Machining shops keep asking us for one robot that can load a whole row of lathes and mills, because they can't pay for an arm at every machine. I want a raised floor track, a seventh axis, that carries a big arm along the row. We'd build about 40 a year, to order. The arm is fixed: a bought six-axis unit of 1,100 kg with 166 kg payload, 2.69 m reach and 120°/s slewing. In an emergency stop its foot puts up to 17 kN m of overturning on whatever holds it. The foot is 780 mm square, with M20 clearance holes at (±235, ±325) and (±325, ±235) mm and two 20 F7 pin holes 710 ±0.1 apart. Rate the carriage for 2,000 kg, arm included, as some customers add equipment.

We need at least 6 m of stroke inside a strip of floor 10 m by 1.8 m, with the arm's foot 0.9 to 1.15 m up. It should go end to end in 7 seconds, make a move every half minute, and return to a station within 0.2 mm. The cell's cabinet has 380 V three-phase and a 3 kW drive for this axis. Power, signals and air must travel with the arm. Expect chips and coolant mist. A fitter must be able to walk along the track to the arm (1.5 kN), and a runaway at full speed must not leave it. Floors can be 10 mm out from end to end. The halls are old, so no piece over 5 m long or 2 t.

Aim for a works cost of €45,000 without the arm. We're an ordinary machinery builder: paint shop, lathes, press brake, welding bay, grinding, saws, laser, and mills with at most 1.3 m of travel. Foundries, moulders, forges, gear cutters and the usual component suppliers are a phone call away.

---

**What the arm does to the track**

The carriage will weigh about 540 kg, so at full rating 2,540 kg moves. That is 12.5 kN on each of two rails. Overturning decides more than weight. With rails 920 mm apart, 17 kN m adds 17/0.92 = 18.5 kN to one rail and takes as much off the other. The loaded rail sees 31 kN. With only arm and payload aboard, the other is lifted by about 9.6 kN, so the guides must hold both ways.

**Raise the rails, not the arm**

A low track with a pedestal on its carriage would also put the foot a metre up. The pedestal would then have to be accelerated on every move, and the rails would lie down among the chips. I raise the bed instead. The carriage's top is 1,016 mm above the floor.

Two separate beams beat one wide box. The arm's 780 mm foot fits between the side covers, which leave 900 mm open, and a 704 mm walkway fits between the beams. The cable chain lies in a tray outside the left beam.

**A bed that passes an old hall's door**

The bed is 8,400 mm long, in two bolted sections of 4,200. One section is about 1.3 t: beams 0.39, legs 0.18, cross members and ledges 0.16, plates 0.35, seats, their fillers and cover strips 0.25.

A cast bed would damp better, but 80 large castings a year would have to carry their patterns, and the cost aim rules that out. The sections are sawn S235 tube and laser-cut plate, welded.

The beams are 200 × 200 × 8 on legs 1,080 mm apart. With 31 kN at mid-span they sag FL³/48EI = 0.11 mm, or 0.32 mm at the arm's full reach. The stress is 31 × 1.08/4 = 8.4 kN m over 357 cm³, 23 of S235's 235 MPa. A 150 × 8 tube would give 0.27 and 0.8 mm, and has no room for the cover strip beside the rail seat.

Legs are 150 × 150 × 8 in eight pairs. Each foot stands on two M24 jack screws over an anchor plate. Shims fill the nominal 15 mm gap round each anchor, so the anchors clamp solid steel.

At the splice, the last legs are 960 mm apart, so the joint sees 31 × 0.96/4 = 7.4 kN m. Four M20 bolts per beam hold it, two below the beam and two in an ear beside it. The lower two take 7.4/0.28 = 26 kN of their 220 kN clamp. Two 16 mm dowels keep the sections in line.

**Straight rails from a welded frame**

Welding bends the frame. Each section is stress-relieved and straightened to 2 mm. Only then are the rail and rack seats, which carry 4 mm of stock, milled with their shoulders and ground. Our mills travel 1.3 m, so the seats are rows of shorter bars, and the section is moved along between cuts.

Each rail run has three lengths: 1,575, 4,200 and 2,625 mm, reversed on the other side. The full length bridges the splice. Eccentric screws press each rail against its shoulder.

Six size 45 blocks carry the carriage. With the overturning at its worst angle to the track, an end block sees 24.9/6 + √((17/1.6)² + (17/2.76)²) = 16.4 kN against a rating of 94. Load alone doesn't need this size; the margin goes to crashes and dirt.

**Why a rack**

A 50 mm ball screw 7.5 m long whirls at about 15.1 × 50/7,500² × 10⁷ = 134 rpm. Even with 50 mm of lead that is only 0.11 m/s. A rack has no such limit.

The pinion is module 5 with 24 teeth and moves the carriage 400 mm a turn. A 3 kW servo at 2,000 rpm through a 10:1 right-angle reducer gives 1.33 m/s. Thrust is 14.3 × 10 × 0.92/0.0637 = 2.06 kN rated and 6.18 kN at peak.

With the rotor counted as 200 kg, 1.5 m/s² needs 4.1 kN before friction. The full stroke then takes 6.88/1.33 + 1.33/1.5 = 6.1 s. Over a half-minute cycle the root-mean-square thrust is about 1.0 kN. At peak the reducer passes 393 N m of its 450, and the pinion's keyless clamp holds 920.

Half a rack segment's screws, four M12, grip with about 4 × 42 × 0.12 = 20 kN, well above the peak thrust.

**Getting the pinion down to the rack**

On top of the plate, the reducer's 97 mm shaft would end at 919 mm, exactly the height of the rack's top. A turned cup sinks the reducer 40 mm into the plate. Slots in the cup and a push screw set the tooth play. The plate's window is 12 mm longer than it is wide, because the drive must drop in clear of the 10 mm tooth engagement before it slides into mesh.

**The carriage plate**

It is 1,300 × 1,050 × 40 mm, flame-cut S235, milled on both faces. At worst the loaded rail's 31 kN bends it about its middle: 31 × 0.46 = 14.3 kN m over 1,300 × 40²/6 is 41 MPa.

A round pin and a diamond pin locate the arm. The two spacings can differ by 0.08 + 0.10 = 0.18 mm. With a 19.96 head and 3 mm lands in a 20.02 hole, the diamond pin gives (√(D² − d² + b²) − b)/2 = 0.188 mm. Eight M20 screws carry the load, at most 17 × 0.401/0.643 = 10.6 kN each of 110 clamped.

**When the controls fail**

A stop relay takes off the drive's torque and drops its brake. A monitor of the braking ramp isn't in the model yet; the buyer must say if the drive has one. Overtravel switches sit 5 mm past the stroke and catch a jogged carriage. Hydraulic buffers follow 25 mm later.

A runaway brings ½ × 2,540 × 1.33² = 2.26 kJ, plus about 0.64 from rotor and thrust. That is 2.9 kJ on two buffers of 3.5 each, so one alone could take it. Each pushes its 40 mm end stop with about 25 kN, 146 mm above the upper bolts. That makes 70 MPa in the section through those bolts.

**Chips, feet and fingers**

Folded 3 mm covers reach over the rails and the plate's edges. Their lips clear the plate by 14 mm. Block wipers and an oil pump look after the rest, and a felt gear oils the rack. Sheet guards close round both gears. The rack seat's bars stand 85 mm apart, and through an open gap a hand could reach into the guard from below and be crushed by the pinion. So two 40 mm filler bars are welded into each gap, one to each section at the splice. They leave slits of 2 mm at most, and lie 6 mm under the rack, clear of the cutter.

The walkway is 6 mm tread plate on ledges 650 mm apart. If only 300 mm of its length shares the fitter's load, the stress is 1,500 × 650/4 ÷ 1,800 = 135 MPa. Someone will also step in the cable tray, so each tray arm takes the same 1.5 kN: 1,500 × 280/14,500 = 29 MPa.

**Cables and air**

The chain is fed near mid-stroke. That takes 51 links, 4.6 m, where feeding from the end would need nearly 8. Its bend radius is 320 mm and the thickest cable is 28. Arm power, arm signals, track motor, encoder, control and air each have a lane.

The cabinet plugs into a sealed box in the tray through five sockets of five sizes, so none can be swapped. On the carriage a junction box splits out the arm's power and brakes. Earth wires bond the boxes, both bed sections and the carriage.

**Building and servicing it**

1. Weld, relieve, straighten, machine and paint each section.
2. Level, bolt, ream and dowel the splice; shim and anchor the feet.
3. Fit rails, then racks with a gauge rack across each joint, then the walkway.
4. Run on the blocks, lay on the plate, and press the left blocks against its datum.
5. Lower the drive in, set the play to 0.1 mm, measure it over the full rack, and fit guards, stops and covers.
6. Add the junction box, tray, inlet box, chain and cables, then crane on the arm.

The gear guard slides off toward the walkway. Covers unscrew one by one. The walkway panels slide out at the bed's ends, the outer ones first, once the end stops there are off.

**Check against the brief**

- Stroke 6 m: met, 6.88 m.
- Floor strip 10 × 1.8 m: met, 8.94 × 1.62 m over buffers, feet, chain bracket and the chain's loop, which swings 0.36 m past the bed's far end.
- Foot height: met, 1,016 mm.
- 2,000 kg and 17 kN m: met on the sums above for guides, beams and plate. The anchors' hold in an old floor is to be tested.
- 7 s end to end: met by calculation, 6.1 s. The drive can't also accelerate while the arm slews at full speed and reach: the payload alone then pulls 166 × 2.69 × 2.09² = 1.95 kN. Such moves must be programmed slower.
- 0.2 mm return: to be tested. The push screw sets the tooth play to 0.1 mm and the reducer adds 0.07, which makes 0.17 in all. Stations should be approached from one side, but that alone isn't enough, as the arm's swings can push a standing carriage through the play: with 0.3 mm at the teeth it would move 0.37. The play must be measured over the rack's full length to show that it never passes 0.1 and that the pinion won't bind. Each degree of warming adds 6,880 × 0.000012 = 0.08 mm over the stroke, so a correction for heat must be worked out before release.
- A move every half minute: met by calculation, about 1.0 kN of the 2.06 rated, before friction.
- 380 V, 3 kW: met, 14.3 N m × 209 rad/s = 3.0 kW.
- Power, signals and air: met, all through the chain. Its upper run hangs free over 3.7 m at the near end, and that sag is to be tested; its maker must first confirm the free length, or it needs a support.
- Chips and coolant mist: to be tested.
- Runaway: met by calculation; the buffers are to be tested.
- Fitter's 1.5 kN: stress met, 135 of 235 MPa. Sag missed at the panels' free ends: 1,500 × 650³/(48 × 210,000 × 5,400) = 7.6 mm, where ISO 14122-2 allows a 4 mm step. Both free seams need a bar beneath, and then the test. A step up to the walkway, 710 mm high, isn't drawn yet.
- Floor 10 mm out: met by jack screws and shims, which take the 15 mm gaps from 10 to 20.
- 5 m and 2 t: met, 4.2 m and about 1.3 t.
- €45,000: not costed, and must be before release. Stock tube, flat sheet and bought guides, rack and drive serve it.

Weak spots that stay open: the seats are cut in several settings, so their line must be checked over the full 4.2 m. The covers leave the inner 12 mm of each rail open from above; a brush strip along their lips must close that gap. 


design.py (build123d, millimetres) builds the pieces and their assembly, and ends with product, the parts list, where each made piece names the folder of its shop programs. Its other words: bodies: what moves as one, the first standing still; joins: how the copies of a body hold; joints: a tree, each at 0 in the pose drawn; stops: copies that meet at the end of a range; loops: pins that close a linkage; couples: gears, screws, belts and cables; cables: drawn only; order: each copy with the way it comes from, and how far; show: about six seconds of the product at work; stands: false if it is held, hung or bolted down; mounted: what a wall, door or bench holds; limp: a chain's hinge; carries: the load of its use; yearly: how many are made in a year; spec: the ratings, loads, sizes and flows of such a product; drives: what moves each axis; tools: tool points with their payload; unit: two parts of one bought reducer or screw; tolerances: datums, sizes and fits that matter, by piece. Part 1 of 5:

FILE: design.py
"""Elevated seventh-axis track with a bought 1100 kg six-axis arm. x across the bed, y along it, z up."""

import math
from bisect import bisect
from collections import namedtuple
from itertools import accumulate

from build123d import *


# ---- Pose
CARRIAGE_Y = 200  # the arm's first axis, from the middle of the bed
LOWER_LEAN = 50  # lower arm, back from upright
FOREARM_RISE = 30  # forearm, above level

# ---- Bed: two like welded sections
SECTION = 4200
BEAM, BEAM_TOP = 200, 900
BEAM_WALL = 8
RAIL_X = 460  # rails and beams, from the middle
FLANGE_T, FLANGE_BOLT_X, FLANGE_BOLT_Z, FLANGE_TAP_X, FLANGE_TAP_Z = 20, (390, 510), 620, (410, 510), 850
SPLICE_EAR, SPLICE_BOLT_OFF, SPLICE_BOLT_PITCH = 65, 35, 140  # an ear outside each beam
LEG, LEG_PITCH = 150, 1080
LEG_WALL = 8
CROSS, CROSS_LOW_Z = 100, 420
CROSS_WALL = 5
LEDGE, LEDGE_WALL, LEDGE_X = 50, 6, 325
FOOT_L, FOOT_W, FOOT_T, FOOT_Z, FOOT_X = 360, 300, 25, 35, 545
JACK_AT, ANCHOR_AT = [(140, 110), (-140, -110)], [(140, -110), (-140, 110)]  # on the foot plate
GUSSET_L, GUSSET_H, GUSSET_T, GUSSET_NOSE = 150, 220, 12, 20
ANCHOR_L, ANCHOR_W, ANCHOR_T = 400, 340, 20
SHIM_W, SHIM_HOLE, ANCHOR_H = 75, 21, 95
PAD_W, PAD_H, PAD_T, PAD_TOP, PAD_R = 180, 350, 20, 755, 15
TRAY_ARM, TRAY_ARM_WALL, TRAY_TAB_W, TRAY_TAB_T = 60, 4, 90, 8
LEAD_IN, PIN_GRIP = 1, 0.03  # chamfers; a pressed pin's hole is reamed so much under size
VENT = 6  # lets the welding gas out of each closed tube
SEAT_STOCK, STOCK = 4, 5  # machined off the long seats, and off faced plates, after stress relief and straightening

# ---- Guides: profile rail size 45 with long flanged blocks (ISO 12090-1)
RAIL_W, RAIL_H, RAIL_WAIST, RAIL_PITCH, RAIL_HOLE, RAIL_HEAD, RAIL_SINK = 45, 38, 33, 105, 14, 20, 17
CAP_T = 4
BLOCK_H, BLOCK_W, BLOCK_BODY, BLOCK_FLANGE, BLOCK_GAP, BLOCK_L, BLOCK_STEEL = 60, 120, 86, 22, 9.5, 171, 129
BLOCK_HOLES, BLOCK_Y = (100, 80), (-400, 0, 400)
SEAT_W, SEAT_T = 120, 21
SEAT_BARS, RACK_SEAT_BARS = 4, 3  # a section's seats are rows of bars, each within the mill's travel
RAIL_SHORT = 15 * RAIL_PITCH  # each run is a short, a full and a medium rail; the full one bridges the splice
CLAMP_PITCH, CLAMP_HEAD, CLAMP_HEAD_T = 350, 18, 7

# ---- Helical rack and pinion: a bought set, hardened and ground
MODULE, PRESSURE_ANGLE, PINION_TEETH, FELT_TEETH, FEED_A_TURN, BACKLASH = 5, 20, 24, 17, 400, 0.1
ROOT_R = 1.25  # the hob's tip radius
RACK_L, RACK_H, RACK_FACE, RACK_BACK_X = 1000, 39, 49, -355
RACK_PITCH, RACK_HOLE_UP, RACK_BORE, RACK_SINK, RACK_JOINT = 125, 14, 20, 13, 0.4
RACK_COUNT, RACK_MIDDLE_Y = 7, 125  # full segments, with a half one at each end; the middle one bridges the splice
RACK_SEAT_L, RACK_SEAT_PITCH, RACK_SEAT_W, RACK_SEAT_H, RACK_Z = 1290, 1375, 32, 46, 870
FILLER_L, FILLER_DROP = 40, 6  # two fillers close each gap between rack seats; they lie clear of the cutter
GUARD_T, GUARD_X, GUARD_LIP, GUARD_SCREW_PITCH = 2, (-388, -318), 16, 500
PINION_FACE, PINION_HUB, PINION_L, PINION_BORE, HUB_FILLET = 46, 70, 86.5, 40.02, 0.8
LOCK_D, LOCK_L, LOCK_UP, LOCK_SCREWS = 65, 20, 10, 14  # keyless locking assembly
FELT_Y, FELT_FACE, AXLE_D, AXLE_JOURNAL, AXLE_BODY, AXLE_THREAD = 330, 44, 16, 15.94, 30, 12

PAN_X, PAN_Y, PAN_FLOOR, PAN_T, PAN_LIP, PAN_GAP, PAN_SLOT, PAN_SCREW_Y = -138, (270, 660), -176, 2, 24, 6, 8, (380, 620)  # guard round both gears
SKIRT_X, SKIRT_SCREW_Y = -374, (300, 590)

# ---- Covers, walkway and tray
PANEL, SEAM = 2100, 2  # one length for covers, walkway and tray
COVER_X, COVER_TOP, COVER_W, COVER_LIP, COVER_T = 550, 1050, 100, 20, 3
COVER_SCREW_PITCH, COVER_SCREW_Z, STRIP_T, STRIP_H = 600, 925, 10, 40
STRAP, STRAP_X, STRAP_SCREW_PITCH = (70, 110, 6), 495, (45, 80)  # joins two covers under their seam
WALK_W, WALK_T, WALK_TOP, WALK_SCREW_PITCH, WALK_HOLE = 704, 6, 710, 960, 7
TREAD_PITCH, TREAD_L, TREAD_W, TREAD_H = 40, 26, 7, 1.2
TRAY_W, TRAY_H, TRAY_T, TRAY_SCREW_PITCH, TRAY_SCREW_UP = 280, 60, 3, 60, 38

# ---- Cable chain
CHAIN_X, CHAIN_W, CHAIN_H, CHAIN_PITCH, CHAIN_WALL, CHAIN_PIN, CHAIN_LIFT = -732, 226, 80, 91, 12, 24, 1
CHAIN_LINKS, CHAIN_BEND, CHAIN_LYING = 51, 11, 21  # links in all, pivots in the bend, links in the tray
CHAIN_SWING = 30
CHAIN_MOVING_Y = 640  # its last pivot, on the carriage
CHAIN_END_L, CHAIN_TAB, CHAIN_TAB_T, CHAIN_SCREW_X = 70, 50, 5, 95
CHAIN_CLAMP_Y, CHAIN_CLAMP_UP = (-86, -72), 25
ARM_POWER_D, ARM_SIGNAL_D, WRIST_POWER_D = 28, 18, 21
CHAIN_LANES = [(-84, ARM_POWER_D), (-28, ARM_SIGNAL_D), (28, 9), (84, 14), (0, 9), (56, 12)]  # x and diameter: arm power, arm signals, track encoder, track motor, pump, air

# ---- Enclosures: bought, welded steel with a gasket, IP66
BOX_T, LID_H, LID_SEAM = 2, 22, 1
NECK, RIM, RIM_R, LID_SCREW_IN, LID_POST, GASKET_T, GASKET_GAP = 4, 10, 35, 15, 12, 3, 2
INLET_BOX, AIR_INLET_Y = (250, 300, 150), 700
GLANDS = {12: (14, 19, 5), 16: (18, 21, 9), 25: (29, 27, 14), 32: (36, 31, ARM_SIGNAL_D), 40: (45, 36, ARM_POWER_D)}  # EN 62444, by thread: flats, height, cable
Housing = namedtuple("Housing", "length holes cutout")  # heavy-duty connectors, EN 175301-801
SIZE_24B, SIZE_10B, HOUSING_W, HOUSING_H, HOUSING_FLANGE = Housing(140, (130, 35), 112), Housing(93, (83, 32), 65), 43, 29, 4

# ---- End stops and switches
# A runaway with the rated 2540 kg at 1.33 m/s brings 2.26 kJ, 0.18 in the rotor and 0.46 of peak thrust: 2.9 kJ on two buffers of 3.5 kJ, 25 kN each.
STOP_X, STOP_TOP, STOP_T, BUFFER_X, BUFFER_D, BUFFER_L, OVERRUN = (320, 560), 1055, 40, 380, 45, 80, 30
BUFFER_STROKE, BUFFER_BODY, BUFFER_ROD, BUFFER_BUTTON, BUFFER_HOLE, BUFFER_FLANGE, BUFFER_SCREW_PITCH = 74, 145, 14, (35, 20), 48, (80, 20), 60
SWITCH_X, SWITCH_GAP, TRIP, HOME_BEFORE = 295, 4, 5, 330  # from 250 mm/s the carriage stops in 19 of the 25 mm between limit and buffer
SWITCH_PAD, SWITCH_PAD_Z, SWITCH_SCREW_PITCH = (10, 100, 50), 795, 50
SWITCH_BRACKET_T, SWITCH_SHELF_Z, SWITCH_L = 4, 840, 60
DOG_X, DOG_W, DOG_DROP, DOG_FOOT, DOG_T = 255, 100, 105, 55, 6
DOG_Y = (-410, 530)

# ---- Carriage, measured from the arm's first axis on the top of the plate
PLATE_W, PLATE_Y, PLATE_T, PLATE_R = 1050, (-590, 710), 40, 20
REBATE, REBATE_PLAY = 5, 2  # the blocks' seats: the left one's edge is their datum, the right one's stands clear
BLOCK_CLAMP, BLOCK_CLAMP_PITCH, BLOCK_CLAMP_Z = (10, 110, 60), 70, (-22, -50)
DRIVE_Y, WINDOW_D, WINDOW_SLIDE, OIL_HOLE_AT, OIL_HOLE_D = 540, 214, 12, (361, 645), 63
CUP_D, CUP_FLANGE, CUP_BOSS, CUP_POCKET, CUP_DEPTH, CUP_FLOOR = 290, 20, 210, 190, 60, 16
CUP_SCREW_AT, CUP_SLOT, CUP_SEAT = (64, 110), 8, 130.04
PUSH_BLOCK, PUSH_GAP, PUSH_Z, PUSH_SCREW_Y = (30, 80, 30), 12, 12, 26
RISER_X, RISER_Y, RISER, RISER_SCREW_PITCH, RISER_END_Z = 427, 590, (30, 180, 100), 100, (60, 85)
BRACKET_T, BRACKET_END_X = 10, -875
OIL_BRACKET_X, OIL_BRACKET_Z, OIL_BRACKET_LEG = (385, 615), (45, 135), (50, -70)
BOX_X, BOX_Y, BOX_W, BOX_L, BOX_H, GLAND_BOSS = -515, -55, 220, 450, 166, (76, 3)
BOX_RISER, BOX_SCREW_PITCH, SHELF_T = (30, 400, 45), 160, 8
ROOF_X, ROOF_W, ROOF_LIP, ROOF_T = (-480, 150), 240, 30, 2
POST_X, POST_PITCH, POST_FLATS, POST_L, POST_TAP = (-383, 0), 206, 18, 230, 15
PUMP_AT, PUMP_SCREW_PITCH, DISTRIBUTOR_AT, DISTRIBUTOR_SCREW_PITCH = (275, 560), 110, (520, 90), 90

# ---- Right-angle planetary reducer, frame 142, 10:1, and 3 kW servo, frame 180
REDUCER, REDUCER_SPIGOT, REDUCER_BOLTS, REDUCER_AXIS, REDUCER_NOSE, REDUCER_RATIO = 142, (130, 15), 165, 170, 146, 10
SHAFT_D, SHAFT_L, SHAFT_SHOULDER = 40, 97, 17
Servo = namedtuple("Servo", "frame length encoder shaft reach")
TRACK_SERVO, MOTOR_SPIGOT, MOTOR_BOLTS, MOTOR_FLANGE = Servo(180, 200, 50, 35, 79), (114.3, 3), 200, 18

# ---- Arm
J2_OUT, J2_UP, LOWER_L, J4_UP, FOREARM_L, FLANGE_OUT = 275, 700, 1200, 180, 1200, 230
BASE_W, BASE_R, BASE_T, BASE_BOLT, BASE_PIN_X = 780, 470, 40, (235, 325), 355
BASE_SKIN = [(335, 40), (300, 58), (275, 95), (265, 150), (265, 185), (278, 192), (278, 228), (270, 235), (270, 312)]
BASE_DECK, BASE_WALL, BASE_ROOM = 270, 20, [(325, 0), (325, 26), (290, 45), (261, 90), (252, 150), (252, 252)]
PLUG_BOX, PLUG_AT = (280, -470, 190), [(-420, 140), (-420, 83)]  # width, front, height; y and z of the two plugs
AIR_AT, PLUG_BOX_WALL, PLUG_NECK = (-350, 110), 8, 44
TURRET_X, TURRET_Y, TURRET_Z, TURRET_WALL = (-315, 290), (-385, 330), (345, 510), 13
SHOULDER_R, SHOULDER_X = 230, 55
ROD_PIN_AT, TUBE_PIN_UP, BALANCER_X, BALANCER_D, BALANCER_L, ROD_D, ROD_L, PIN_D = (-373, 455), 560, 200, 100, 415, 44, 485, 40
WIPER_D, WIPER_L, ROD_EYE_D, ROD_NECK = 70, 65, 128, 85
LOWER_FACE_X, LOWER_WALL, WINDOW_W, CHEEK_SLANT, CHEEK_TOP = 62, 11, 126, 50, 330
# Rows: along the link, from and to across it, from and to in depth, fullness
LOWER_ROWS = [(-165, 85, 312, -165, 165, 5, 0), (20, 85, 312, -166, 166, 5, 0), (100, 85, 312, -182, 168, 5, 0), (165, 85, 312, -240, 168, 5, 0), (230, 85, 312, -268, 166, 5, 0), (330, 85, 310, -215, 160, 4.5, 0),
              (520, 87, 306, -138, 145, 4, 0), (780, 92, 304, -92, 126, 3.5, 0), (980, 92, 308, -104, 124, 3.5, 0), (1100, 87, 310, -146, 150, 4, 0), (1190, 85, 310, -165, 165, 4, 0), (1365, 85, 310, -165, 165, 4, 0)]
HOUSING_ROWS = [(-190, -160, 68, 85, 320, 4), (-100, -170, 72, 60, 335, 4), (40, -176, 76, 35, 345, 3.5), (130, -180, 120, 15, 355, 2.8), (210, -182, 176, 0, 361, 2.1), (300, -182, 182, -2, 362, 2)]
HOUSING_BOSS, HOUSING_X = [(-190, 120), (-190, -50), (-80, -160), (80, -160), (178, -70), (178, 120)], (-126, 78)
FOREARM_ROWS = [(340, -143, 143, -143, 143, 2), (480, -138, 138, -137, 137, 2), (640, -134, 132, -130, 130, 2.2), (770, -145, 128, -124, 124, 2.8), (900, -165, 132, -92, 104, 3.5), (975, -170, 146, -66, 70, 3.5), (1030, -170, 160, -30, 30, 3.5)]
HOUSING_WALL, FOREARM_WALL, NOSE, FORK_X = 16, 12, 312, 122
HOOD, HOOD_NOSE = (250, 765, 955, -138, -30), 65  # width, near and far end, underside, upper edge
WRIST_R, J5_HOUSING_R, J5_HOUSING_X, J6_FROM, J6_R = 100, 114, 208, 105, 118
Reducer = namedtuple("Reducer", "case hub width bore")  # outer radius, hub radius, width, bore radius
J1_GEAR, J2_GEAR, J3_GEAR = Reducer(250, 200, 70, 60), Reducer(200, 160, 115, 21), Reducer(150, 118, 68, 21)
J4_GEAR, J5_GEAR, J6_GEAR = Reducer(150, 115, 66, 40), Reducer(100, 78, 58, 20), Reducer(J6_R, 88, 80, 13)
J1_WHEEL_R, J4_WHEEL_R, J5_SKEW = 160, 60, 20
# The fourth and fifth motors' shafts are drawn in one with the input shafts that they drive
MAIN_SERVO, J4_SERVO, J5_SERVO, J6_SERVO = Servo(180, 245, 45, 40, 100), Servo(130, 160, 45, 24, 405), Servo(110, 135, 35, 24, 200), Servo(100, 110, 30, 24, 45)
J2_MOTOR_X, J3_MOTOR_X = -140, -20
TOOL_BOLTS, TOOL_PILOT = 160, 100  # ISO 9409-1-160-6-M10
VALVE_BOX_AT, VALVE_BOX = (385, -330, 345), (130, 150, 115)
DRESS_CLAMPS, DRESS_OUT, DRESS_D = [(314, 0, 450), (314, 0, 850)], 55, 70
TURRET_JUNCTION, HOUSING_JUNCTION = ((-20, 120), (200, 290), (510, 590)), ((-110, 40), (30, 150), (350, 430))
TRUNK_CLAMP_X, TRUNK_OUT, TRUNK_PITCH, TRUNK_ON_TURRET, TRUNK_ON_ARM = 314, 16, 26, (-40, 465), (70, 240)
TRANSPORT_LUG, HOUSING_PAD, MOTOR_GUARD = ((150, 345), (140, 310), (345, 385)), ((-215, -100), (-200, 60), (140, 300)), ((-225, -128), (-85, 85), (96, 175))

# ---- The main axes' ranges, and the hard stops just past them
J2_BACK, J2_FORWARD, J3_OPEN, J3_FOLD, STOP_PAST = 60, 80, 145, 25, 1.5  # J3_FOLD: least angle between forearm and lower arm
TONGUE_Y, TONGUE_W, TONGUE_TIP, TONGUE_Z, TONGUE_SLIDE = (-318, -290), 80, 40, 255, 52  # it slides aside, so that the first axis has a full turn
TONGUE_GUIDE, TONGUE_HEAD = (280, (-332, -276), 25), (6, 12)
J1_DOG = (30, (260, 320), (192, 285))  # on the base's back
J2_DOG_X, J2_DOG_R, J2_DOG_AHEAD, J2_DOG_HALF, J2_PAD, J2_LUG_X = 0, (236, 280), 18, 5, 2, (-15, 48)
J3_PEG_X, J3_PEG_R, J3_PEG_AHEAD, J3_PEG_D, J3_PEG_CORE = (22, 74), 240, 12, 50, 32

# ---- Worked out from the above
BEAM_Z, BEAM_UNDER, BEAM_L = BEAM_TOP - BEAM / 2, BEAM_TOP - BEAM, SECTION - 2 * FLANGE_T
BEAM_IN, BEAM_OUT = RAIL_X - BEAM / 2, RAIL_X + BEAM / 2
LEG_X, FOOT_TOP = BEAM_OUT - LEG / 2, FOOT_Z + FOOT_T
LEG_L, CROSS_L = BEAM_UNDER - FOOT_TOP, 2 * (BEAM_OUT - LEG)
WALK_Z = WALK_TOP - WALK_T
CROSS_TOP_Z = WALK_Z - LEDGE - CROSS / 2
FLANGE_Z = CROSS_TOP_Z - CROSS / 2
RAIL_Z, SEAT_PITCH = BEAM_TOP + SEAT_T, SECTION // SEAT_BARS
SEAT_L = SEAT_PITCH - SEAM
DECK = RAIL_Z + BLOCK_H - REBATE + PLATE_T
TOOTH_PITCH = FEED_A_TURN / PINION_TEETH
HELIX = math.degrees(math.acos(math.pi * MODULE / TOOTH_PITCH))
PINION_R, FELT_R = (teeth * TOOTH_PITCH / (2 * math.pi) for teeth in (PINION_TEETH, FELT_TEETH))
PITCH_LINE_X, RACK_HOLE_X = RACK_BACK_X + RACK_H - MODULE, RACK_BACK_X + RACK_HOLE_UP
RACK_MID, RACK_TOP = RACK_Z + RACK_FACE / 2, RACK_Z + RACK_FACE
DRIVE_X, FELT_X = PITCH_LINE_X + PINION_R, PITCH_LINE_X + FELT_R
REDUCER_Z = CUP_FLANGE - CUP_DEPTH
PINION_Z = DECK + REDUCER_Z - SHAFT_SHOULDER - PINION_L
CHAIN_TURN, CHAIN_FOOT = 180 / CHAIN_BEND, CHAIN_H / 2 + CHAIN_LIFT
CHAIN_TOP_Z = DECK + RISER[2] + BRACKET_T + CHAIN_FOOT
CHAIN_LOW_Z = CHAIN_TOP_Z - CHAIN_PITCH / math.tan(math.radians(CHAIN_TURN / 2))
CHAIN_FIXED_Y = CARRIAGE_Y + CHAIN_MOVING_Y - CHAIN_PITCH * (2 * CHAIN_LYING + CHAIN_BEND - 1 - CHAIN_LINKS)
TRAY_Z, TRAY_X = CHAIN_LOW_Z - CHAIN_FOOT - TRAY_T, -(BEAM_OUT + PAD_T + TRAY_W / 2)
CHAIN_SCREW_Y = CHAIN_END_L + CHAIN_TAB / 2
TRAY_HOLE_Y = CHAIN_FIXED_Y - CHAIN_SCREW_Y - PANEL / 2
BOX_Z, JUNCTION_BOX, INLET_X = BOX_RISER[2] + SHELF_T, (BOX_W, BOX_L, BOX_H), (CHAIN_X + TRAY_X) / 2
TRAVEL = (-SECTION + BUFFER_L + OVERRUN - PLATE_Y[0] - CARRIAGE_Y, SECTION - BUFFER_L - OVERRUN - PLATE_Y[1] - CARRIAGE_Y)
LIMIT_Y = [CARRIAGE_Y + dog + end + s * (DOG_W / 2 + TRIP) for dog, end, s in zip(DOG_Y, TRAVEL, (-1, 1))]
SWITCH_Y = (LIMIT_Y[0], LIMIT_Y[1] - HOME_BEFORE, LIMIT_Y[1])  # near limit, home, far limit
J2_RANGE, J3_RANGE = (LOWER_LEAN - J2_BACK, LOWER_LEAN + J2_FORWARD), (-J3_OPEN, 90 - LOWER_LEAN + FOREARM_RISE - J3_FOLD)

SIDES = (-1, 1)
UP, DOWN, LEFT, RIGHT, FRONT, BACK = (0, 0, 1), (0, 0, -1), (-1, 0, 0), (1, 0, 0), (0, -1, 0), (0, 1, 0)
ON_BASE = (Align.CENTER, Align.CENTER, Align.MIN)
THREAD_PITCH = {3: 0.5, 4: 0.7, 5: 0.8, 6: 1, 8: 1.25, 10: 1.5, 12: 1.75, 16: 2, 20: 2.5, 24: 3}
CLEARANCE = {4: 4.5, 5: 5.5, 6: 6.6, 8: 9, 10: 11, 12: 13.5, 16: 17.5, 20: 22}


def row(count, pitch, middle=0):
    return [middle + (k - (count - 1) / 2) * pitch for k in range(count)]


def ring(count, radius, start=0):
    return [(radius * math.cos(a), radius * math.sin(a)) for a in (math.radians(start + 360 * k / count) for k in range(count))]


def at(point, z=UP, x=None):
    """The place whose z axis points along z."""
    return Plane(origin=point, z_dir=z, x_dir=x or (BACK if abs(z[0]) > 0.9 else RIGHT)).location


def block(x, y, z, radius=0, along=Axis.Z):
    """A box between the given pairs, with the edges along one axis rounded."""
    with BuildPart() as box:
        with Locations((sum(x) / 2, sum(y) / 2, sum(z) / 2)):
            Box(abs(x[1] - x[0]), abs(y[1] - y[0]), abs(z[1] - z[0]))
        if radius:
            fillet(box.edges().filter_by(along) if along else box.edges(), radius)
    return box.part


def rod(start, way, d, length):
    return Solid.make_cylinder(d / 2, length, Plane(origin=start, z_dir=way))


def across(size):
    return -size / 2, size / 2


def turned(*profile):
    """A body of revolution about z, from corners (radius, z)."""
    with BuildPart() as part:
        with BuildSketch(Plane.XZ):
            Polygon(*profile, align=None)
        revolve(axis=Axis.Z)
    return part.part


def tube(size, wall, length):
    """Square hollow section (EN 10219) along z, about its middle."""
    with BuildPart() as part:
        with BuildSketch():
            RectangleRounded(size, size, 2 * wall)
            RectangleRounded(size - 2 * wall, size - 2 * wall, wall, mode=Mode.SUBTRACT)
        extrude(amount=length / 2, both=True)
    return part.part


def folded(corners, thickness, radius, length, plane=Plane.XZ):
    """Folded sheet, from the corners of its middle line."""
    with BuildPart() as part:
        with BuildSketch(plane):
            with BuildLine():
                FilletPolyline(*corners, radius=radius + thickness / 2)
            trace(line_width=thickness)
        extrude(amount=length / 2, both=True)
    return part.part


# A machined hole. kind: "drill", "tap" or "ream"; a blind one ends in the drill's point.
Bore = namedtuple("Bore", "at way d depth kind blind", defaults=("drill", False))


def drilled(hole):
    """Diameter and depth that the drill leaves."""
    if hole.kind == "tap":
        return round(hole.d - THREAD_PITCH[hole.d] + 0.01, 1), hole.depth + 3 * THREAD_PITCH[hole.d] * hole.blind
    if hole.kind == "ream":
        return round(hole.d) - (0.2 if hole.d < 13 else 0.5), hole.depth + 0.5 * hole.blind
    return hole.d, hole.depth


def bores(holes):
    """What a list of holes takes away."""
    cuts = []
    for hole in holes:
        cut = rod(hole.at, hole.way, hole.d, hole.depth)
        if hole.blind:
            d, depth = drilled(hole)
            point = Solid.make_cone(d / 2, 0, 0.3 * d, Plane(origin=Vector(hole.at) + Vector(hole.way) * depth, z_dir=hole.way))
            cut = cut.fuse(rod(hole.at, hole.way, d, depth), point)
        cuts.append(cut)
    return cuts


def female(holes):
    return [{"male": False, "d": h.d, "pitch": THREAD_PITCH[h.d], "from": list(h.at), "to": list(Vector(h.at) + Vector(h.way) * h.depth)} for h in holes]


# ==================== Bed weldment ====================

BEAM_HOLES = [Bore((0, -BEAM / 2, 0), BACK, VENT, BEAM_WALL)]
LEG_HOLES = [Bore((-LEG / 2, 0, 60 - LEG_L / 2), RIGHT, VENT, LEG_WALL)]
CROSS_HOLES = [Bore((0, -CROSS / 2, 0), BACK, VENT, CROSS_WALL)]
TRAY_ARM_HOLES = [Bore((0, -TRAY_ARM / 2, 0), BACK, VENT, TRAY_ARM_WALL)]
WALK_SCREW_Y = row(3, WALK_SCREW_PITCH)
LEDGE_HOLES = [Bore((0, LEDGE / 2, mid + y), FRONT, 6, LEDGE_WALL, "tap") for mid in row(2, PANEL) for y in WALK_SCREW_Y]


def make_beam():
    with BuildPart() as beam:
        add(tube(BEAM, BEAM_WALL, BEAM_L))
        add(bores(BEAM_HOLES), mode=Mode.SUBTRACT)
    return beam.part


def make_leg():
    with BuildPart() as leg:
        add(tube(LEG, LEG_WALL, LEG_L))
        add(bores(LEG_HOLES), mode=Mode.SUBTRACT)
    return leg.part


def make_cross_member():
    with BuildPart() as member:
        add(tube(CROSS, CROSS_WALL, CROSS_L))
        add(bores(CROSS_HOLES), mode=Mode.SUBTRACT)
    return member.part


def make_ledge():
    with BuildPart() as ledge:
        add(tube(LEDGE, LEDGE_WALL, BEAM_L))
        add(bores(LEDGE_HOLES), mode=Mode.SUBTRACT)
    return ledge.part


def make_tray_arm():
    with BuildPart() as arm:
        add(tube(TRAY_ARM, TRAY_ARM_WALL, TRAY_W))
        add(bores(TRAY_ARM_HOLES), mode=Mode.SUBTRACT)
    return arm.part


TRAY_TAB_HOLES = [Bore((x, TRAY_SCREW_UP, TRAY_TAB_T), DOWN, 8, TRAY_TAB_T, "tap") for x in row(2, TRAY_SCREW_PITCH)]


def make_tray_tab():
    """Closes a tray arm, and holds the tray's outer wall."""
    with BuildPart() as tab:
        add(block(across(TRAY_TAB_W), (-TRAY_ARM - 5, TRAY_H - 5), (0, TRAY_TAB_T), 10))
        add(bores(TRAY_TAB_HOLES), mode=Mode.SUBTRACT)
    return tab.part


def flange_outline():
    """Closes both beams and passes under the walkway. Its y is the height above the floor."""
    with BuildSketch() as outline:
        with Locations((0, FLANGE_Z)):
            Rectangle(2 * BEAM_OUT, BEAM_TOP - FLANGE_Z, align=(Align.CENTER, Align.MIN))
        with Locations((0, WALK_Z)):
            Rectangle(2 * BEAM_IN, BEAM, align=(Align.CENTER, Align.MIN), mode=Mode.SUBTRACT)
        fillet([v for v in outline.vertices() if abs(v.X) > BEAM_OUT - 1], 2 * BEAM_WALL)
    return outline.sketch


BOND_X, BOND_Z = 240, FLANGE_Z + 40  # earth screws, on masked spots
FLANGE_HOLES = [*(Bore((s * x, FLANGE_BOLT_Z, FLANGE_T), DOWN, CLEARANCE[20], FLANGE_T) for s in SIDES for x in FLANGE_BOLT_X),
                *(Bore((s * x, FLANGE_TAP_Z, FLANGE_T), DOWN, 20, FLANGE_T, "tap") for s in SIDES for x in FLANGE_TAP_X), Bore((-BOND_X, BOND_Z, FLANGE_T), DOWN, 6, FLANGE_T, "tap")]


def make_end_flange():
    """Carries the end stops."""
    with BuildPart() as flange:
        extrude(flange_outline(), amount=FLANGE_T)
        add(bores(FLANGE_HOLES), mode=Mode.SUBTRACT)
    return flange.part


# Two M20 bolts beside each beam and two under it clamp it with 440 kN; the arm lifts a rail with 10 kN at most.
SPLICE_BOLT_AT = [(s * x, z) for s in SIDES for x, z in (*((x, FLANGE_BOLT_Z) for x in FLANGE_BOLT_X), *((BEAM_OUT + SPLICE_BOLT_OFF, z) for z in row(2, SPLICE_BOLT_PITCH, BEAM_Z)))]
SPLICE_PIN_AT = [(s * (BEAM_OUT + SPLICE_BOLT_OFF), BEAM_Z) for s in SIDES]
SPLICE_HOLES = [*(Bore((x, z, 0), UP, CLEARANCE[20], FLANGE_T) for x, z in SPLICE_BOLT_AT), *(Bore((x, z, 0), UP, 16 - PIN_GRIP, FLANGE_T, "ream") for x, z in SPLICE_PIN_AT),
                *(Bore((s * BOND_X, BOND_Z, 0), UP, 6, FLANGE_T, "tap") for s in SIDES)]


def make_splice_flange():
    """Bolts one section to the other. Its joint face, on z = 0, is milled square to the seats after welding."""
    with BuildPart() as flange:
        extrude(flange_outline(), amount=FLANGE_T)
        add([block((s * RAIL_X, s * (BEAM_OUT + SPLICE_EAR)), (BEAM_UNDER, BEAM_TOP), (0, FLANGE_T), 20) for s in SIDES])
        add(bores(SPLICE_HOLES), mode=Mode.SUBTRACT)
    return flange.part


FOOT_HOLES = [*(Bore((x, y, FOOT_T), DOWN, 24, FOOT_T, "tap") for x, y in JACK_AT), *(Bore((x, y, FOOT_T), DOWN, 24, FOOT_T) for x, y in ANCHOR_AT)]


def make_foot_plate():
    with BuildPart() as foot:
        add(block(across(FOOT_L), across(FOOT_W), (0, FOOT_T), 20))
        add(bores(FOOT_HOLES), mode=Mode.SUBTRACT)
    return foot.part


def make_anchor_plate():
    with BuildPart() as plate:
        add(block(across(ANCHOR_L), across(ANCHOR_W), (0, ANCHOR_T), 10))
        with Locations(*ANCHOR_AT):
            Hole(CLEARANCE[20] / 2)
    return plate.part


def make_gusset():
    with BuildPart() as gusset:
        with BuildSketch():
            Polygon((GUSSET_NOSE, 0), (GUSSET_L, 0), (GUSSET_L, GUSSET_NOSE), (GUSSET_NOSE, GUSSET_H), (0, GUSSET_H), (0, GUSSET_NOSE), align=None)
        extrude(amount=GUSSET_T)
    return gusset.part


PAD_HOLES = [Bore((x, TRAY_Z + TRAY_SCREW_UP - PAD_TOP, PAD_T), DOWN, 8, PAD_T, "tap") for x in row(2, TRAY_SCREW_PITCH)]


def make_side_pad():
    """Ties a leg to its beam, and holds the tray."""
    with BuildPart() as pad:
        add(block(across(PAD_W), (-PAD_H, 0), (0, PAD_T), PAD_R))
        add(bores(PAD_HOLES), mode=Mode.SUBTRACT)
    return pad.part


RAIL_HOLE_Y, CLAMP_Y = row(SECTION // RAIL_PITCH, RAIL_PITCH), row(SECTION // CLAMP_PITCH, CLAMP_PITCH)
CLAMP_X = (RAIL_W + CLAMP_HEAD) / 2
SEAT_HOLES = [*(Bore((0, y, SEAT_T), DOWN, 12, SEAT_T, "tap") for y in row(SEAT_PITCH // RAIL_PITCH, RAIL_PITCH)),
              *(Bore((-CLAMP_X, y, SEAT_T), DOWN, 8, SEAT_T, "tap") for y in row(SEAT_PITCH // CLAMP_PITCH, CLAMP_PITCH))]


def make_rail_seat():
    """The rail's bed and the shoulder outside it are cut from the solid, on the welded section."""
    with BuildPart() as seat:
        add(block(across(SEAT_W), across(SEAT_L), (0, SEAT_T + SEAT_STOCK)))
        add(block((-SEAT_W / 2, RAIL_W / 2), across(SEAT_L), (SEAT_T, SEAT_T + SEAT_STOCK)), mode=Mode.SUBTRACT)
        add(bores(SEAT_HOLES), mode=Mode.SUBTRACT)
    return seat.part


RACK_SEAT_HOLES = [Bore((RACK_HOLE_X + BEAM_IN, y, 0), DOWN, 12, 24, "tap", True) for y in row(RACK_SEAT_PITCH // RACK_PITCH, RACK_PITCH)]


def make_rack_seat():
    """Its shoulder, cut parallel to the left rail's, lines the racks up."""
    with BuildPart() as seat:
        add(block((0, RACK_SEAT_W), across(RACK_SEAT_L), (-RACK_SEAT_H, SEAT_STOCK)))
        add(block((RACK_BACK_X + BEAM_IN, RACK_SEAT_W), across(RACK_SEAT_L), (0, SEAT_STOCK)), mode=Mode.SUBTRACT)
        add(bores(RACK_SEAT_HOLES), mode=Mode.SUBTRACT)
    return seat.part


def make_seat_filler():
    """Keeps hands from the pinion where the rack seat has a gap."""
    return block((0, RACK_SEAT_W), across(FILLER_L), (-RACK_SEAT_H, -FILLER_DROP))


COVER_SCREW_Y = row(4, COVER_SCREW_PITCH)
STRIP_HOLES = [Bore((STRIP_T, mid + y, COVER_SCREW_Z - BEAM_TOP), LEFT, 6, STRIP_T, "tap") for mid in row(2, PANEL) for y in COVER_SCREW_Y]


def make_cover_strip():
    with BuildPart() as strip:
        add(block((0, STRIP_T), across(SECTION), (0, STRIP_H)))
        add(bores(STRIP_HOLES), mode=Mode.SUBTRACT)
    return strip.part


SWITCH_PAD_HOLES = [Bore((-SWITCH_PAD[0], y, 0), RIGHT, 6, SWITCH_PAD[0], "tap") for y in row(2, SWITCH_SCREW_PITCH)]


def make_switch_pad():
    with BuildPart() as pad:
        add(block((-SWITCH_PAD[0], 0), across(SWITCH_PAD[1]), across(SWITCH_PAD[2])))
        add(bores(SWITCH_PAD_HOLES), mode=Mode.SUBTRACT)
    return pad.part


# ==================== Pieces screwed to the bed ====================

RACK_UNDER = MODULE - RACK_H


def rack_threads(length):
    """For the guard."""
    return [Bore((x, RACK_FACE / 2, RACK_UNDER + RACK_HOLE_UP), FRONT, 5, 12, "tap", True) for x in row(length // GUARD_SCREW_PITCH, GUARD_SCREW_PITCH)]


def make_rack(length):
    """Along x, teeth up, the pitch line on z = 0. Its ends follow a tooth gap and fall a little short, so that a gauge rack sets each joint."""
    flank = math.tan(math.radians(PRESSURE_ANGLE)) / math.cos(math.radians(HELIX))
    half, root, slant = (TOOTH_PITCH + BACKLASH) / 4, 1.25 * MODULE, math.tan(math.radians(HELIX))
    end, face = (length - RACK_JOINT) / 2, RACK_FACE / 2
    with BuildPart() as rack:
        with BuildSketch(Plane.XY.offset(RACK_UNDER)):
            Polygon(*[(x - y * slant, y) for x, y in ((-end, -face), (end, -face), (end, face), (-end, face))], align=None)
        extrude(amount=RACK_H)
        chamfer(rack.edges().filter_by(Axis.X).group_by(Axis.Z)[0], LEAD_IN)
        with BuildSketch(Plane.XZ.offset(RACK_FACE), mode=Mode.PRIVATE) as gaps:
            with Locations(*[(x + RACK_FACE * slant, 0) for x in row(round(length / TOOTH_PITCH) + 1, TOOTH_PITCH)]):
                Polygon((-half + root * flank, -root), (half - root * flank, -root), (half + root * flank, root), (-half - root * flank, root), align=None)
            fillet([v for v in gaps.vertices() if v.Y < 0], ROOT_R)
        add([Solid.extrude(Plane.XZ.offset(RACK_FACE) * gap, (-2 * RACK_FACE * slant, 2 * RACK_FACE, 0)) for gap in gaps.sketch_local.faces()], mode=Mode.SUBTRACT)
        with Locations(*[at((x, face, RACK_UNDER + RACK_HOLE_UP), BACK) for x in row(length // RACK_PITCH, RACK_PITCH)]):
            CounterBoreHole(CLEARANCE[12] / 2, RACK_BORE / 2, RACK_SINK, RACK_FACE)
        add(bores(rack_threads(length)), mode=Mode.SUBTRACT)
    return rack.part


def make_rack_guard():
    back, mid = GUARD_X[0] + GUARD_T / 2, GUARD_T / 2
    with BuildPart() as guard:
        add(folded([(back, GUARD_T - GUARD_LIP), (back, mid), (GUARD_X[1], mid)], GUARD_T, GUARD_T, 2 * RACK_L - SEAM))
        with Locations(*[(RACK_HOLE_X, y, GUARD_T) for y in row(4, GUARD_SCREW_PITCH)]):
            Hole(CLEARANCE[5] / 2)
    return guard.part


def make_cover():
    """Its outer face on x = 0, its top on z = 0."""
    mid, lip = -COVER_T / 2, COVER_T / 2 - COVER_W
    with BuildPart() as cover:
        add(folded([(mid, BEAM_TOP + 1 - COVER_TOP), (mid, mid), (lip, mid), (lip, -COVER_LIP)], COVER_T, COVER_T, PANEL - SEAM))
        add([rod((0, y, COVER_SCREW_Z - COVER_TOP), LEFT, 7, COVER_T) for y in COVER_SCREW_Y], mode=Mode.SUBTRACT)
        add([rod((x, y, 0), DOWN, 7, COVER_T) for x in row(2, STRAP_SCREW_PITCH[0], STRAP_X - COVER_X) for y in across(PANEL - STRAP_SCREW_PITCH[1])], mode=Mode.SUBTRACT)
    return cover.part


STRAP_HOLES = [Bore((x, y, STRAP[2]), DOWN, 6, STRAP[2], "tap") for x in across(STRAP_SCREW_PITCH[0]) for y in across(STRAP_SCREW_PITCH[1])]


def make_cover_strap():
    return bar(STRAP, STRAP_HOLES)


TREAD_X, TREAD_Y = row(15, TREAD_PITCH), row(PANEL // TREAD_PITCH - 1, TREAD_PITCH)
TREADS = [(x, y, 45 if (i + k) % 2 else 135) for i, x in enumerate(TREAD_X) for k, y in enumerate(TREAD_Y)]


def make_walkway():
    """Tread plate; its ribs are embossed, not rolled."""
    length, width = TREAD_L + 2 * TREAD_H, TREAD_W + 2 * TREAD_H
    with BuildPart() as panel:
        add(block(across(WALK_W), across(PANEL - SEAM), (0, WALK_T)))
        with Locations(*[(s * LEDGE_X, y, WALK_T) for s in SIDES for y in WALK_SCREW_Y]):
            Hole(WALK_HOLE / 2)
    rib = Solid.make_wedge(length, TREAD_H, width, TREAD_H, TREAD_H, length - TREAD_H, width - TREAD_H, Plane(origin=(-length / 2, width / 2, 0), x_dir=RIGHT, z_dir=FRONT))
    foot, *slopes = rib.faces().sort_by(Axis.Z)
    under, *skin, top = panel.faces().sort_by(Axis.Z)
    for face, z in ((under, 0), (top, WALK_T)):  # each rib stands on the top and is hollow underneath
        places = [Location((x, y, z), turn) for x, y, turn in TREADS]
        skin.append(Face(face.outer_wire(), [*face.inner_wires(), *(foot.outer_wire().moved(p) for p in places)]))
        skin += [slope.moved(p) for p in places for slope in slopes]
    return Solid(Shell(skin))


def make_tray():
    side, mid = (TRAY_W - TRAY_T) / 2, TRAY_T / 2
    with BuildPart() as tray:
        add(folded([(-side, TRAY_H), (-side, mid), (side, mid), (side, TRAY_H)], TRAY_T, TRAY_T, PANEL - SEAM))
        add([rod((TRAY_W / 2, y, TRAY_SCREW_UP), LEFT, CLEARANCE[8], TRAY_W) for s in SIDES for y in row(3, TRAY_SCREW_PITCH, s * LEG_PITCH / 2)], mode=Mode.SUBTRACT)
        with Locations(*[(CHAIN_X - TRAY_X + s * CHAIN_SCREW_X, TRAY_HOLE_Y, TRAY_T) for s in SIDES]):
            Hole(CLEARANCE[8] / 2)
        with Locations((CHAIN_X - TRAY_X + CHAIN_LANES[-1][0], AIR_INLET_Y, TRAY_T)):  # takes the air socket in the first tray, and drains the others
            Hole(16.4 / 2)
    return tray.part


BUFFER_Z = DECK - PLATE_T / 2
BUFFER_SCREW_AT = [(x, z) for x in across(BUFFER_SCREW_PITCH) for z in across(BUFFER_SCREW_PITCH)]
STOP_MID = sum(STOP_X) / 2
STOP_HOLES = [*(Bore((x - STOP_MID, z, STOP_T), DOWN, CLEARANCE[20], STOP_T) for xs, z in ((FLANGE_BOLT_X, FLANGE_BOLT_Z), (FLANGE_TAP_X, FLANGE_TAP_Z)) for x in xs),
              *(Bore((BUFFER_X - STOP_MID + x, BUFFER_Z + z, STOP_T), DOWN, 8, STOP_T, "tap") for x, z in BUFFER_SCREW_AT),
              Bore((BUFFER_X - STOP_MID, BUFFER_Z, STOP_T), DOWN, BUFFER_HOLE, STOP_T)]


def make_end_stop():
    """Turned over for the other beam. Its y is the height above the floor."""
    with BuildPart() as stop:
        add(block(across(STOP_X[1] - STOP_X[0]), (FLANGE_Z, STOP_TOP), (0, STOP_T), 20))
        add(bores(STOP_HOLES), mode=Mode.SUBTRACT)
    return stop.part


SWITCH_FACE_X = BEAM_IN - SWITCH_PAD[0]


def make_switch_bracket():
    """Its slots set where the switch trips."""
    mid, shelf = -SWITCH_BRACKET_T / 2, SWITCH_SHELF_Z - SWITCH_PAD_Z - SWITCH_BRACKET_T / 2
    with BuildPart() as bracket:
        add(folded([(mid, -20), (mid, shelf), (SWITCH_X - SWITCH_FACE_X - 20, shelf)], SWITCH_BRACKET_T, SWITCH_BRACKET_T, SWITCH_PAD[1]))
        with BuildSketch(Plane.YZ):
            with GridLocations(SWITCH_SCREW_PITCH, 1, 2, 1):
                SlotCenterToCenter(20, CLEARANCE[6])
        extrude(amount=-SWITCH_BRACKET_T, mode=Mode.SUBTRACT)
        add(rod((SWITCH_X - SWITCH_FACE_X, 0, 0), UP, 18.5, 100), mode=Mode.SUBTRACT)
    return bracket.part


# ==================== Carriage ====================

BLOCK_AT = [(s * RAIL_X, y) for s in SIDES for y in BLOCK_Y]
BLOCK_SCREW_AT = [(x + u, y + v) for x, y in BLOCK_AT for u in across(BLOCK_HOLES[0]) for v in across(BLOCK_HOLES[1])]
ARM_BOLT_AT = [(s * x, t * y) for s in SIDES for t in SIDES for x, y in (BASE_BOLT, BASE_BOLT[::-1])]
ARM_PIN_AT, ARM_PIN_D, ARM_PIN_L, ARM_PIN_DEPTH = [(s * BASE_PIN_X, 0) for s in SIDES], 20, 50, 30
ARM_PIN_ZONE, ARM_PIN_MIDDLES = 0.08, [[x, y, -ARM_PIN_DEPTH / 2] for x, y in ARM_PIN_AT]  # position tolerance of the pins' holes in the plate
DIAMOND_D, DIAMOND_LAND = 19.95, 3  # the diamond pin's head, 20 e7
REBATE_X = (BLOCK_W / 2 - RAIL_X, RAIL_X - BLOCK_W / 2 - REBATE_PLAY)
CUP_SCREWS = [(s * CUP_SCREW_AT[0], t * CUP_SCREW_AT[1]) for s in SIDES for t in SIDES]
PUSH_X = DRIVE_X + CUP_D / 2 + PUSH_GAP + PUSH_BLOCK[0] / 2
PUSH_SCREW_AT = [(PUSH_X, DRIVE_Y + s * PUSH_SCREW_Y) for s in SIDES]
RISER_SCREW_AT = [(s * RISER_X, y) for s in SIDES for y in row(2, RISER_SCREW_PITCH, RISER_Y)]
BOX_SCREW_AT = [(-RISER_X, y) for y in row(3, BOX_SCREW_PITCH, BOX_Y)]
PUMP_SCREW_AT = [(PUMP_AT[0], y) for y in row(2, PUMP_SCREW_PITCH, PUMP_AT[1])]
DOG_SCREW_AT = [(DOG_X - 38, y) for mid in DOG_Y for y in row(2, DOG_W / 2, mid)]
POST_AT = [(x, y) for x in POST_X for y in row(2, POST_PITCH, DRIVE_Y)]
PAN_SCREW_AT, SKIRT_SCREW_AT = [(PAN_X + PAN_LIP / 2, y) for y in PAN_SCREW_Y], [(SKIRT_X - PAN_LIP / 2 - PAN_T, y) for y in SKIRT_SCREW_Y]
BLOCK_SINK, PLATE_EARTH_AT = (20, 13), (-400, -120)
PLATE_HOLES = [*(Bore((x, y, 0), DOWN, CLEARANCE[12], PLATE_T) for x, y in BLOCK_SCREW_AT),
               *(Bore((x, y, 0), DOWN, 20, PLATE_T, "tap") for x, y in ARM_BOLT_AT),
               *(Bore((x, y, 0), DOWN, ARM_PIN_D - PIN_GRIP, ARM_PIN_DEPTH, "ream", True) for x, y in ARM_PIN_AT),
               *(Bore((x, y, 0), DOWN, 12, PLATE_T, "tap") for x, y in [*((DRIVE_X + x, DRIVE_Y + y) for x, y in CUP_SCREWS), *RISER_SCREW_AT, (FELT_X, FELT_Y)]),
               *(Bore((x, y, 0), DOWN, 8, PLATE_T, "tap") for x, y in PUSH_SCREW_AT + BOX_SCREW_AT + PUMP_SCREW_AT + DOG_SCREW_AT + POST_AT),
               *(Bore((x, y, -PLATE_T), UP, 6, 14, "tap", True) for x, y in PAN_SCREW_AT + SKIRT_SCREW_AT), Bore((*PLATE_EARTH_AT, 0), DOWN, 6, 14, "tap", True)]
PLATE_EDGE_HOLES = [Bore((-PLATE_W / 2, y, BLOCK_CLAMP_Z[0]), RIGHT, 8, 20, "tap", True) for mid in BLOCK_Y for y in row(2, BLOCK_CLAMP_PITCH / 2, mid)]


def carriage_blank():
    with BuildPart() as blank:
        add(block(across(PLATE_W), PLATE_Y, (-PLATE_T, 0), PLATE_R))
        with BuildSketch():  # the drive goes in clear of the rack, and slides into mesh
            with Locations((DRIVE_X + WINDOW_SLIDE / 2, DRIVE_Y)):
                SlotCenterToCenter(WINDOW_SLIDE, WINDOW_D)
        extrude(amount=-PLATE_T, mode=Mode.SUBTRACT)
        with Locations(OIL_HOLE_AT):
            Hole(OIL_HOLE_D / 2)
    return blank.part


def make_carriage_plate():
    with BuildPart() as plate:
        add(carriage_blank())
        add([block((x, s * PLATE_W / 2), PLATE_Y, (-PLATE_T, REBATE - PLATE_T)) for s, x in zip(SIDES, REBATE_X)], mode=Mode.SUBTRACT)
        add(bores(PLATE_HOLES + PLATE_EDGE_HOLES), mode=Mode.SUBTRACT)
        add([rod((x, y, 0), DOWN, *BLOCK_SINK) for x, y in BLOCK_SCREW_AT], mode=Mode.SUBTRACT)
    return plate.part


BLOCK_CLAMP_HOLES = [*(Bore((-BLOCK_CLAMP[0], y, BLOCK_CLAMP_Z[0]), RIGHT, CLEARANCE[8], BLOCK_CLAMP[0]) for y in across(BLOCK_CLAMP_PITCH / 2)),
                     *(Bore((-BLOCK_CLAMP[0], y, BLOCK_CLAMP_Z[1]), RIGHT, 8, BLOCK_CLAMP[0], "tap") for y in across(BLOCK_CLAMP_PITCH))]


def make_block_clamp():
    """On the plate's left edge; its set screws press a guide block against the datum."""
    with BuildPart() as clamp:
        add(block((-BLOCK_CLAMP[0], 0), across(BLOCK_CLAMP[1]), (-BLOCK_CLAMP[2], 0)))
        add(bores(BLOCK_CLAMP_HOLES), mode=Mode.SUBTRACT)
    return clamp.part


CUP_UNDER = REDUCER_Z - CUP_FLOOR
REDUCER_SCREW_AT = ring(4, REDUCER_BOLTS / 2, 45)
CUP_HOLES = [Bore((x, y, CUP_UNDER), UP, CLEARANCE[10], CUP_FLOOR) for x, y in REDUCER_SCREW_AT]


def make_drive_cup():
    """Sinks the reducer through the plate; its slots set the backlash."""
    rim, boss, pocket, seat, c = CUP_D / 2, CUP_BOSS / 2, CUP_POCKET / 2, CUP_SEAT / 2, LEAD_IN
    with BuildPart() as cup:
        add(turned((seat, CUP_UNDER), (boss - c, CUP_UNDER), (boss, CUP_UNDER + c), (boss, 0), (rim, 0), (rim, CUP_FLANGE), (pocket + c, CUP_FLANGE),
                   (pocket, CUP_FLANGE - c), (pocket, REDUCER_Z), (seat + c, REDUCER_Z), (seat, REDUCER_Z - c)))
        with BuildSketch():
            with Locations(*CUP_SCREWS):
                SlotCenterToCenter(CUP_SLOT, CLEARANCE[12])
        extrude(amount=CUP_FLANGE, mode=Mode.SUBTRACT)
        add(bores(CUP_HOLES), mode=Mode.SUBTRACT)
    return cup.part

def helical_wheel(teeth, face, backlash):
    """Right-handed involute teeth from z = 0; at half the face a tooth points along x."""
    r = teeth * TOOTH_PITCH / (2 * math.pi)
    angle = math.atan(math.tan(math.radians(PRESSURE_ANGLE)) / math.cos(math.radians(HELIX)))
    base, root, tip = r * math.cos(angle), r - 1.25 * MODULE, r + MODULE
    twist = face * math.tan(math.radians(HELIX)) / r
    involute = lambda a: math.tan(a) - a
    half = lambda q: (TOOTH_PITCH - backlash) / (4 * r) + involute(angle) - involute(math.acos(min(base / q, 1)))
    point = lambda q, a: (q * math.cos(a - twist / 2), q * math.sin(a - twist / 2))
    step, deep = 2 * math.pi / teeth, r - root - ROOT_R
    land = (TOOTH_PITCH + backlash) / 4 - deep * math.tan(angle) - ROOT_R / math.cos(angle)  # half the flat on the hob's tip, whose radius rolls out the root's fillet
    rolled = [(s, s + ROOT_R * s / math.hypot(s, deep), r - deep - ROOT_R * deep / math.hypot(s, deep)) for s in (deep / math.tan(angle) * (k / 5) ** 1.5 for k in range(6))]
    foot = [(math.hypot(u, v), step / 2 - math.atan(u / v) + (s - land) / r) for s, u, v in rolled]
    flank = [foot[-1], *((q, half(q)) for q in (foot[-1][0] + (tip - foot[-1][0]) * (k / 5) ** 1.5 for k in range(1, 6)))]
    with BuildSketch() as section:
        with BuildLine():
            for mid in (k * step for k in range(teeth)):
                for s in SIDES:
                    for curve in (foot, flank):
                        Spline(*[point(q, mid + s * a) for q, a in curve])
                ThreePointArc(point(tip, mid - half(tip)), point(tip, mid), point(tip, mid + half(tip)))
                ThreePointArc(point(root, mid + foot[0][1]), point(root, mid + step / 2), point(root, mid + step - foot[0][1]))
        make_face()
    return Solid.extrude_linear_with_rotation(section.face(), (0, 0, 0), (0, 0, face), math.degrees(twist))


def make_pinion():
    """Its bore centres it on the reducer's plain shaft; the locking assembly sits in the recess."""
    hub, bore, c = PINION_HUB / 2, PINION_BORE / 2, LEAD_IN
    with BuildPart() as pinion:
        add(helical_wheel(PINION_TEETH, PINION_FACE, BACKLASH))
        add(turned((0, PINION_FACE), (hub, PINION_FACE), (hub, PINION_L - c), (hub - c, PINION_L), (0, PINION_L)))
        fillet([e for e in pinion.edges().filter_by(GeomType.CIRCLE) if abs(e.radius - hub) < 0.01 and abs(e.arc_center.Z - PINION_FACE) < 0.01], HUB_FILLET)
        add(turned((0, 0), (LOCK_D / 2 + c, 0), (LOCK_D / 2, c), (LOCK_D / 2, LOCK_UP + LOCK_L), (bore, LOCK_UP + LOCK_L), (bore, PINION_L - c), (bore + c, PINION_L), (0, PINION_L)), mode=Mode.SUBTRACT)
    return pinion.part


def make_locking_assembly():
    """Its screws wedge it between shaft and pinion: 920 N m without play, against 393 at peak. Its four rings are drawn as one"""
    with BuildPart() as lock:
        add(make_washer(SHAFT_D, LOCK_D, LOCK_L))
        with Locations(*[(x, y, LOCK_L) for x, y in ring(LOCK_SCREWS, (SHAFT_D + LOCK_D) / 4)]):
            add(make_cap_head(6))
    return lock.part


POST_HOLES = [Bore((0, 0, 0), UP, 8, POST_TAP, "tap", True), Bore((0, 0, POST_L), DOWN, 8, POST_TAP + 2, "tap", True)]


def make_roof_post():
    with BuildPart() as post:
        with BuildSketch():
            RegularPolygon(POST_FLATS / 2, 6, major_radius=False)
        extrude(amount=POST_L)
        add(bores(POST_HOLES), mode=Mode.SUBTRACT)
    return post.part


AXLE_SHOULDER = RACK_MID + FELT_FACE / 2 + 0.5 - (DECK - PLATE_T)
AXLE_END, AXLE_STUD, AXLE_RELIEF, AXLE_PORT, AXLE_FLATS, AXLE_FLATS_TO = AXLE_SHOULDER - FELT_FACE - 1, 22, (9.4, 4), -53, 27, -43
AXLE_OUTLET = AXLE_SHOULDER - 12
AXLE_HOLES = [Bore((0, 0, AXLE_END), UP, 6.8, AXLE_PORT + 3 - AXLE_END, "drill", True), Bore((AXLE_D / 2, 0, AXLE_OUTLET), LEFT, 3, AXLE_D / 2),
              Bore((AXLE_FLATS / 2, 0, AXLE_PORT), LEFT, 5, AXLE_FLATS / 2 - 1, "tap"), Bore((0, 0, AXLE_END), UP, 8, 14, "tap", True)]


def make_felt_axle():
    """Screws into the plate from below; its bores lead the oil to the felt gear."""
    journal, body, neck, stud, c = AXLE_JOURNAL / 2, AXLE_BODY / 2, AXLE_RELIEF[0] / 2, AXLE_THREAD / 2, LEAD_IN
    with BuildPart() as axle:
        add(turned((0, AXLE_END), (journal - c, AXLE_END), (journal, AXLE_END + c), (journal, AXLE_SHOULDER), (body, AXLE_SHOULDER), (body, 0), (neck, 0),
                   (neck, AXLE_RELIEF[1]), (stud, AXLE_RELIEF[1]), (stud, AXLE_STUD - c), (stud - c, AXLE_STUD), (0, AXLE_STUD)))
        add([block((s * AXLE_FLATS / 2, s * AXLE_BODY), across(AXLE_BODY), (AXLE_SHOULDER, AXLE_FLATS_TO)) for s in SIDES], mode=Mode.SUBTRACT)
        add(bores(AXLE_HOLES), mode=Mode.SUBTRACT)
    return axle.part


PUSH_HOLES = [*(Bore((0, s * PUSH_SCREW_Y, PUSH_BLOCK[2]), DOWN, CLEARANCE[8], PUSH_BLOCK[2]) for s in SIDES), Bore((PUSH_BLOCK[0] / 2, 0, PUSH_Z), LEFT, 10, PUSH_BLOCK[0], "tap")]
RISER_HOLES = [*(Bore((0, y, RISER[2]), DOWN, CLEARANCE[12], RISER[2]) for y in row(2, RISER_SCREW_PITCH)), *(Bore((0, -RISER[1] / 2, z), BACK, 8, 18, "tap", True) for z in RISER_END_Z)]
BOX_RISER_HOLES = [Bore((0, y, BOX_RISER[2]), DOWN, CLEARANCE[8], BOX_RISER[2]) for y in row(3, BOX_SCREW_PITCH)]


def bar(size, holes):
    with BuildPart() as part:
        Box(*size, align=ON_BASE)
        add(bores(holes), mode=Mode.SUBTRACT)
    return part.part


def make_push_block():
    return bar(PUSH_BLOCK, PUSH_HOLES)


def make_riser():
    return bar(RISER, RISER_HOLES)


def make_box_riser():
    return bar(BOX_RISER, BOX_RISER_HOLES)


CHAIN_BRACKET_HOLES = [Bore((CHAIN_X + s * CHAIN_SCREW_X, CHAIN_MOVING_Y - CHAIN_SCREW_Y, BRACKET_T), DOWN, 8, BRACKET_T, "tap") for s in SIDES]


def make_chain_bracket():
    with BuildPart() as bracket:
        add(block((BRACKET_END_X, RISER[0] / 2 + 5 - RISER_X), row(2, RISER[1], RISER_Y), (0, BRACKET_T), 10))
        with Locations(*[(x, y, BRACKET_T) for x, y in RISER_SCREW_AT if x < 0]):
            Hole(CLEARANCE[12] / 2)
        add(bores(CHAIN_BRACKET_HOLES), mode=Mode.SUBTRACT)
    return bracket.part


OIL_BRACKET_HOLES = [*(Bore((RISER_X, z, BRACKET_T), DOWN, CLEARANCE[8], BRACKET_T) for z in RISER_END_Z),
                     *(Bore((x, DISTRIBUTOR_AT[1], BRACKET_T), DOWN, 6, BRACKET_T, "tap") for x in row(2, DISTRIBUTOR_SCREW_PITCH, DISTRIBUTOR_AT[0]))]


def make_oil_bracket():
    """Reaches over the right cover and carries the oil distributor. Its y is the height above the plate."""
    (x0, x1), (z0, z1), (leg, low) = OIL_BRACKET_X, OIL_BRACKET_Z, OIL_BRACKET_LEG
    with BuildPart() as bracket:
        with BuildSketch() as outline:
            Polygon((x0, z0), (x1 - leg, z0), (x1 - leg, low), (x1, low), (x1, z1), (x0, z1), align=None)
            fillet(outline.vertices(), 8)
        extrude(amount=BRACKET_T)
        add(bores(OIL_BRACKET_HOLES), mode=Mode.SUBTRACT)
    return bracket.part
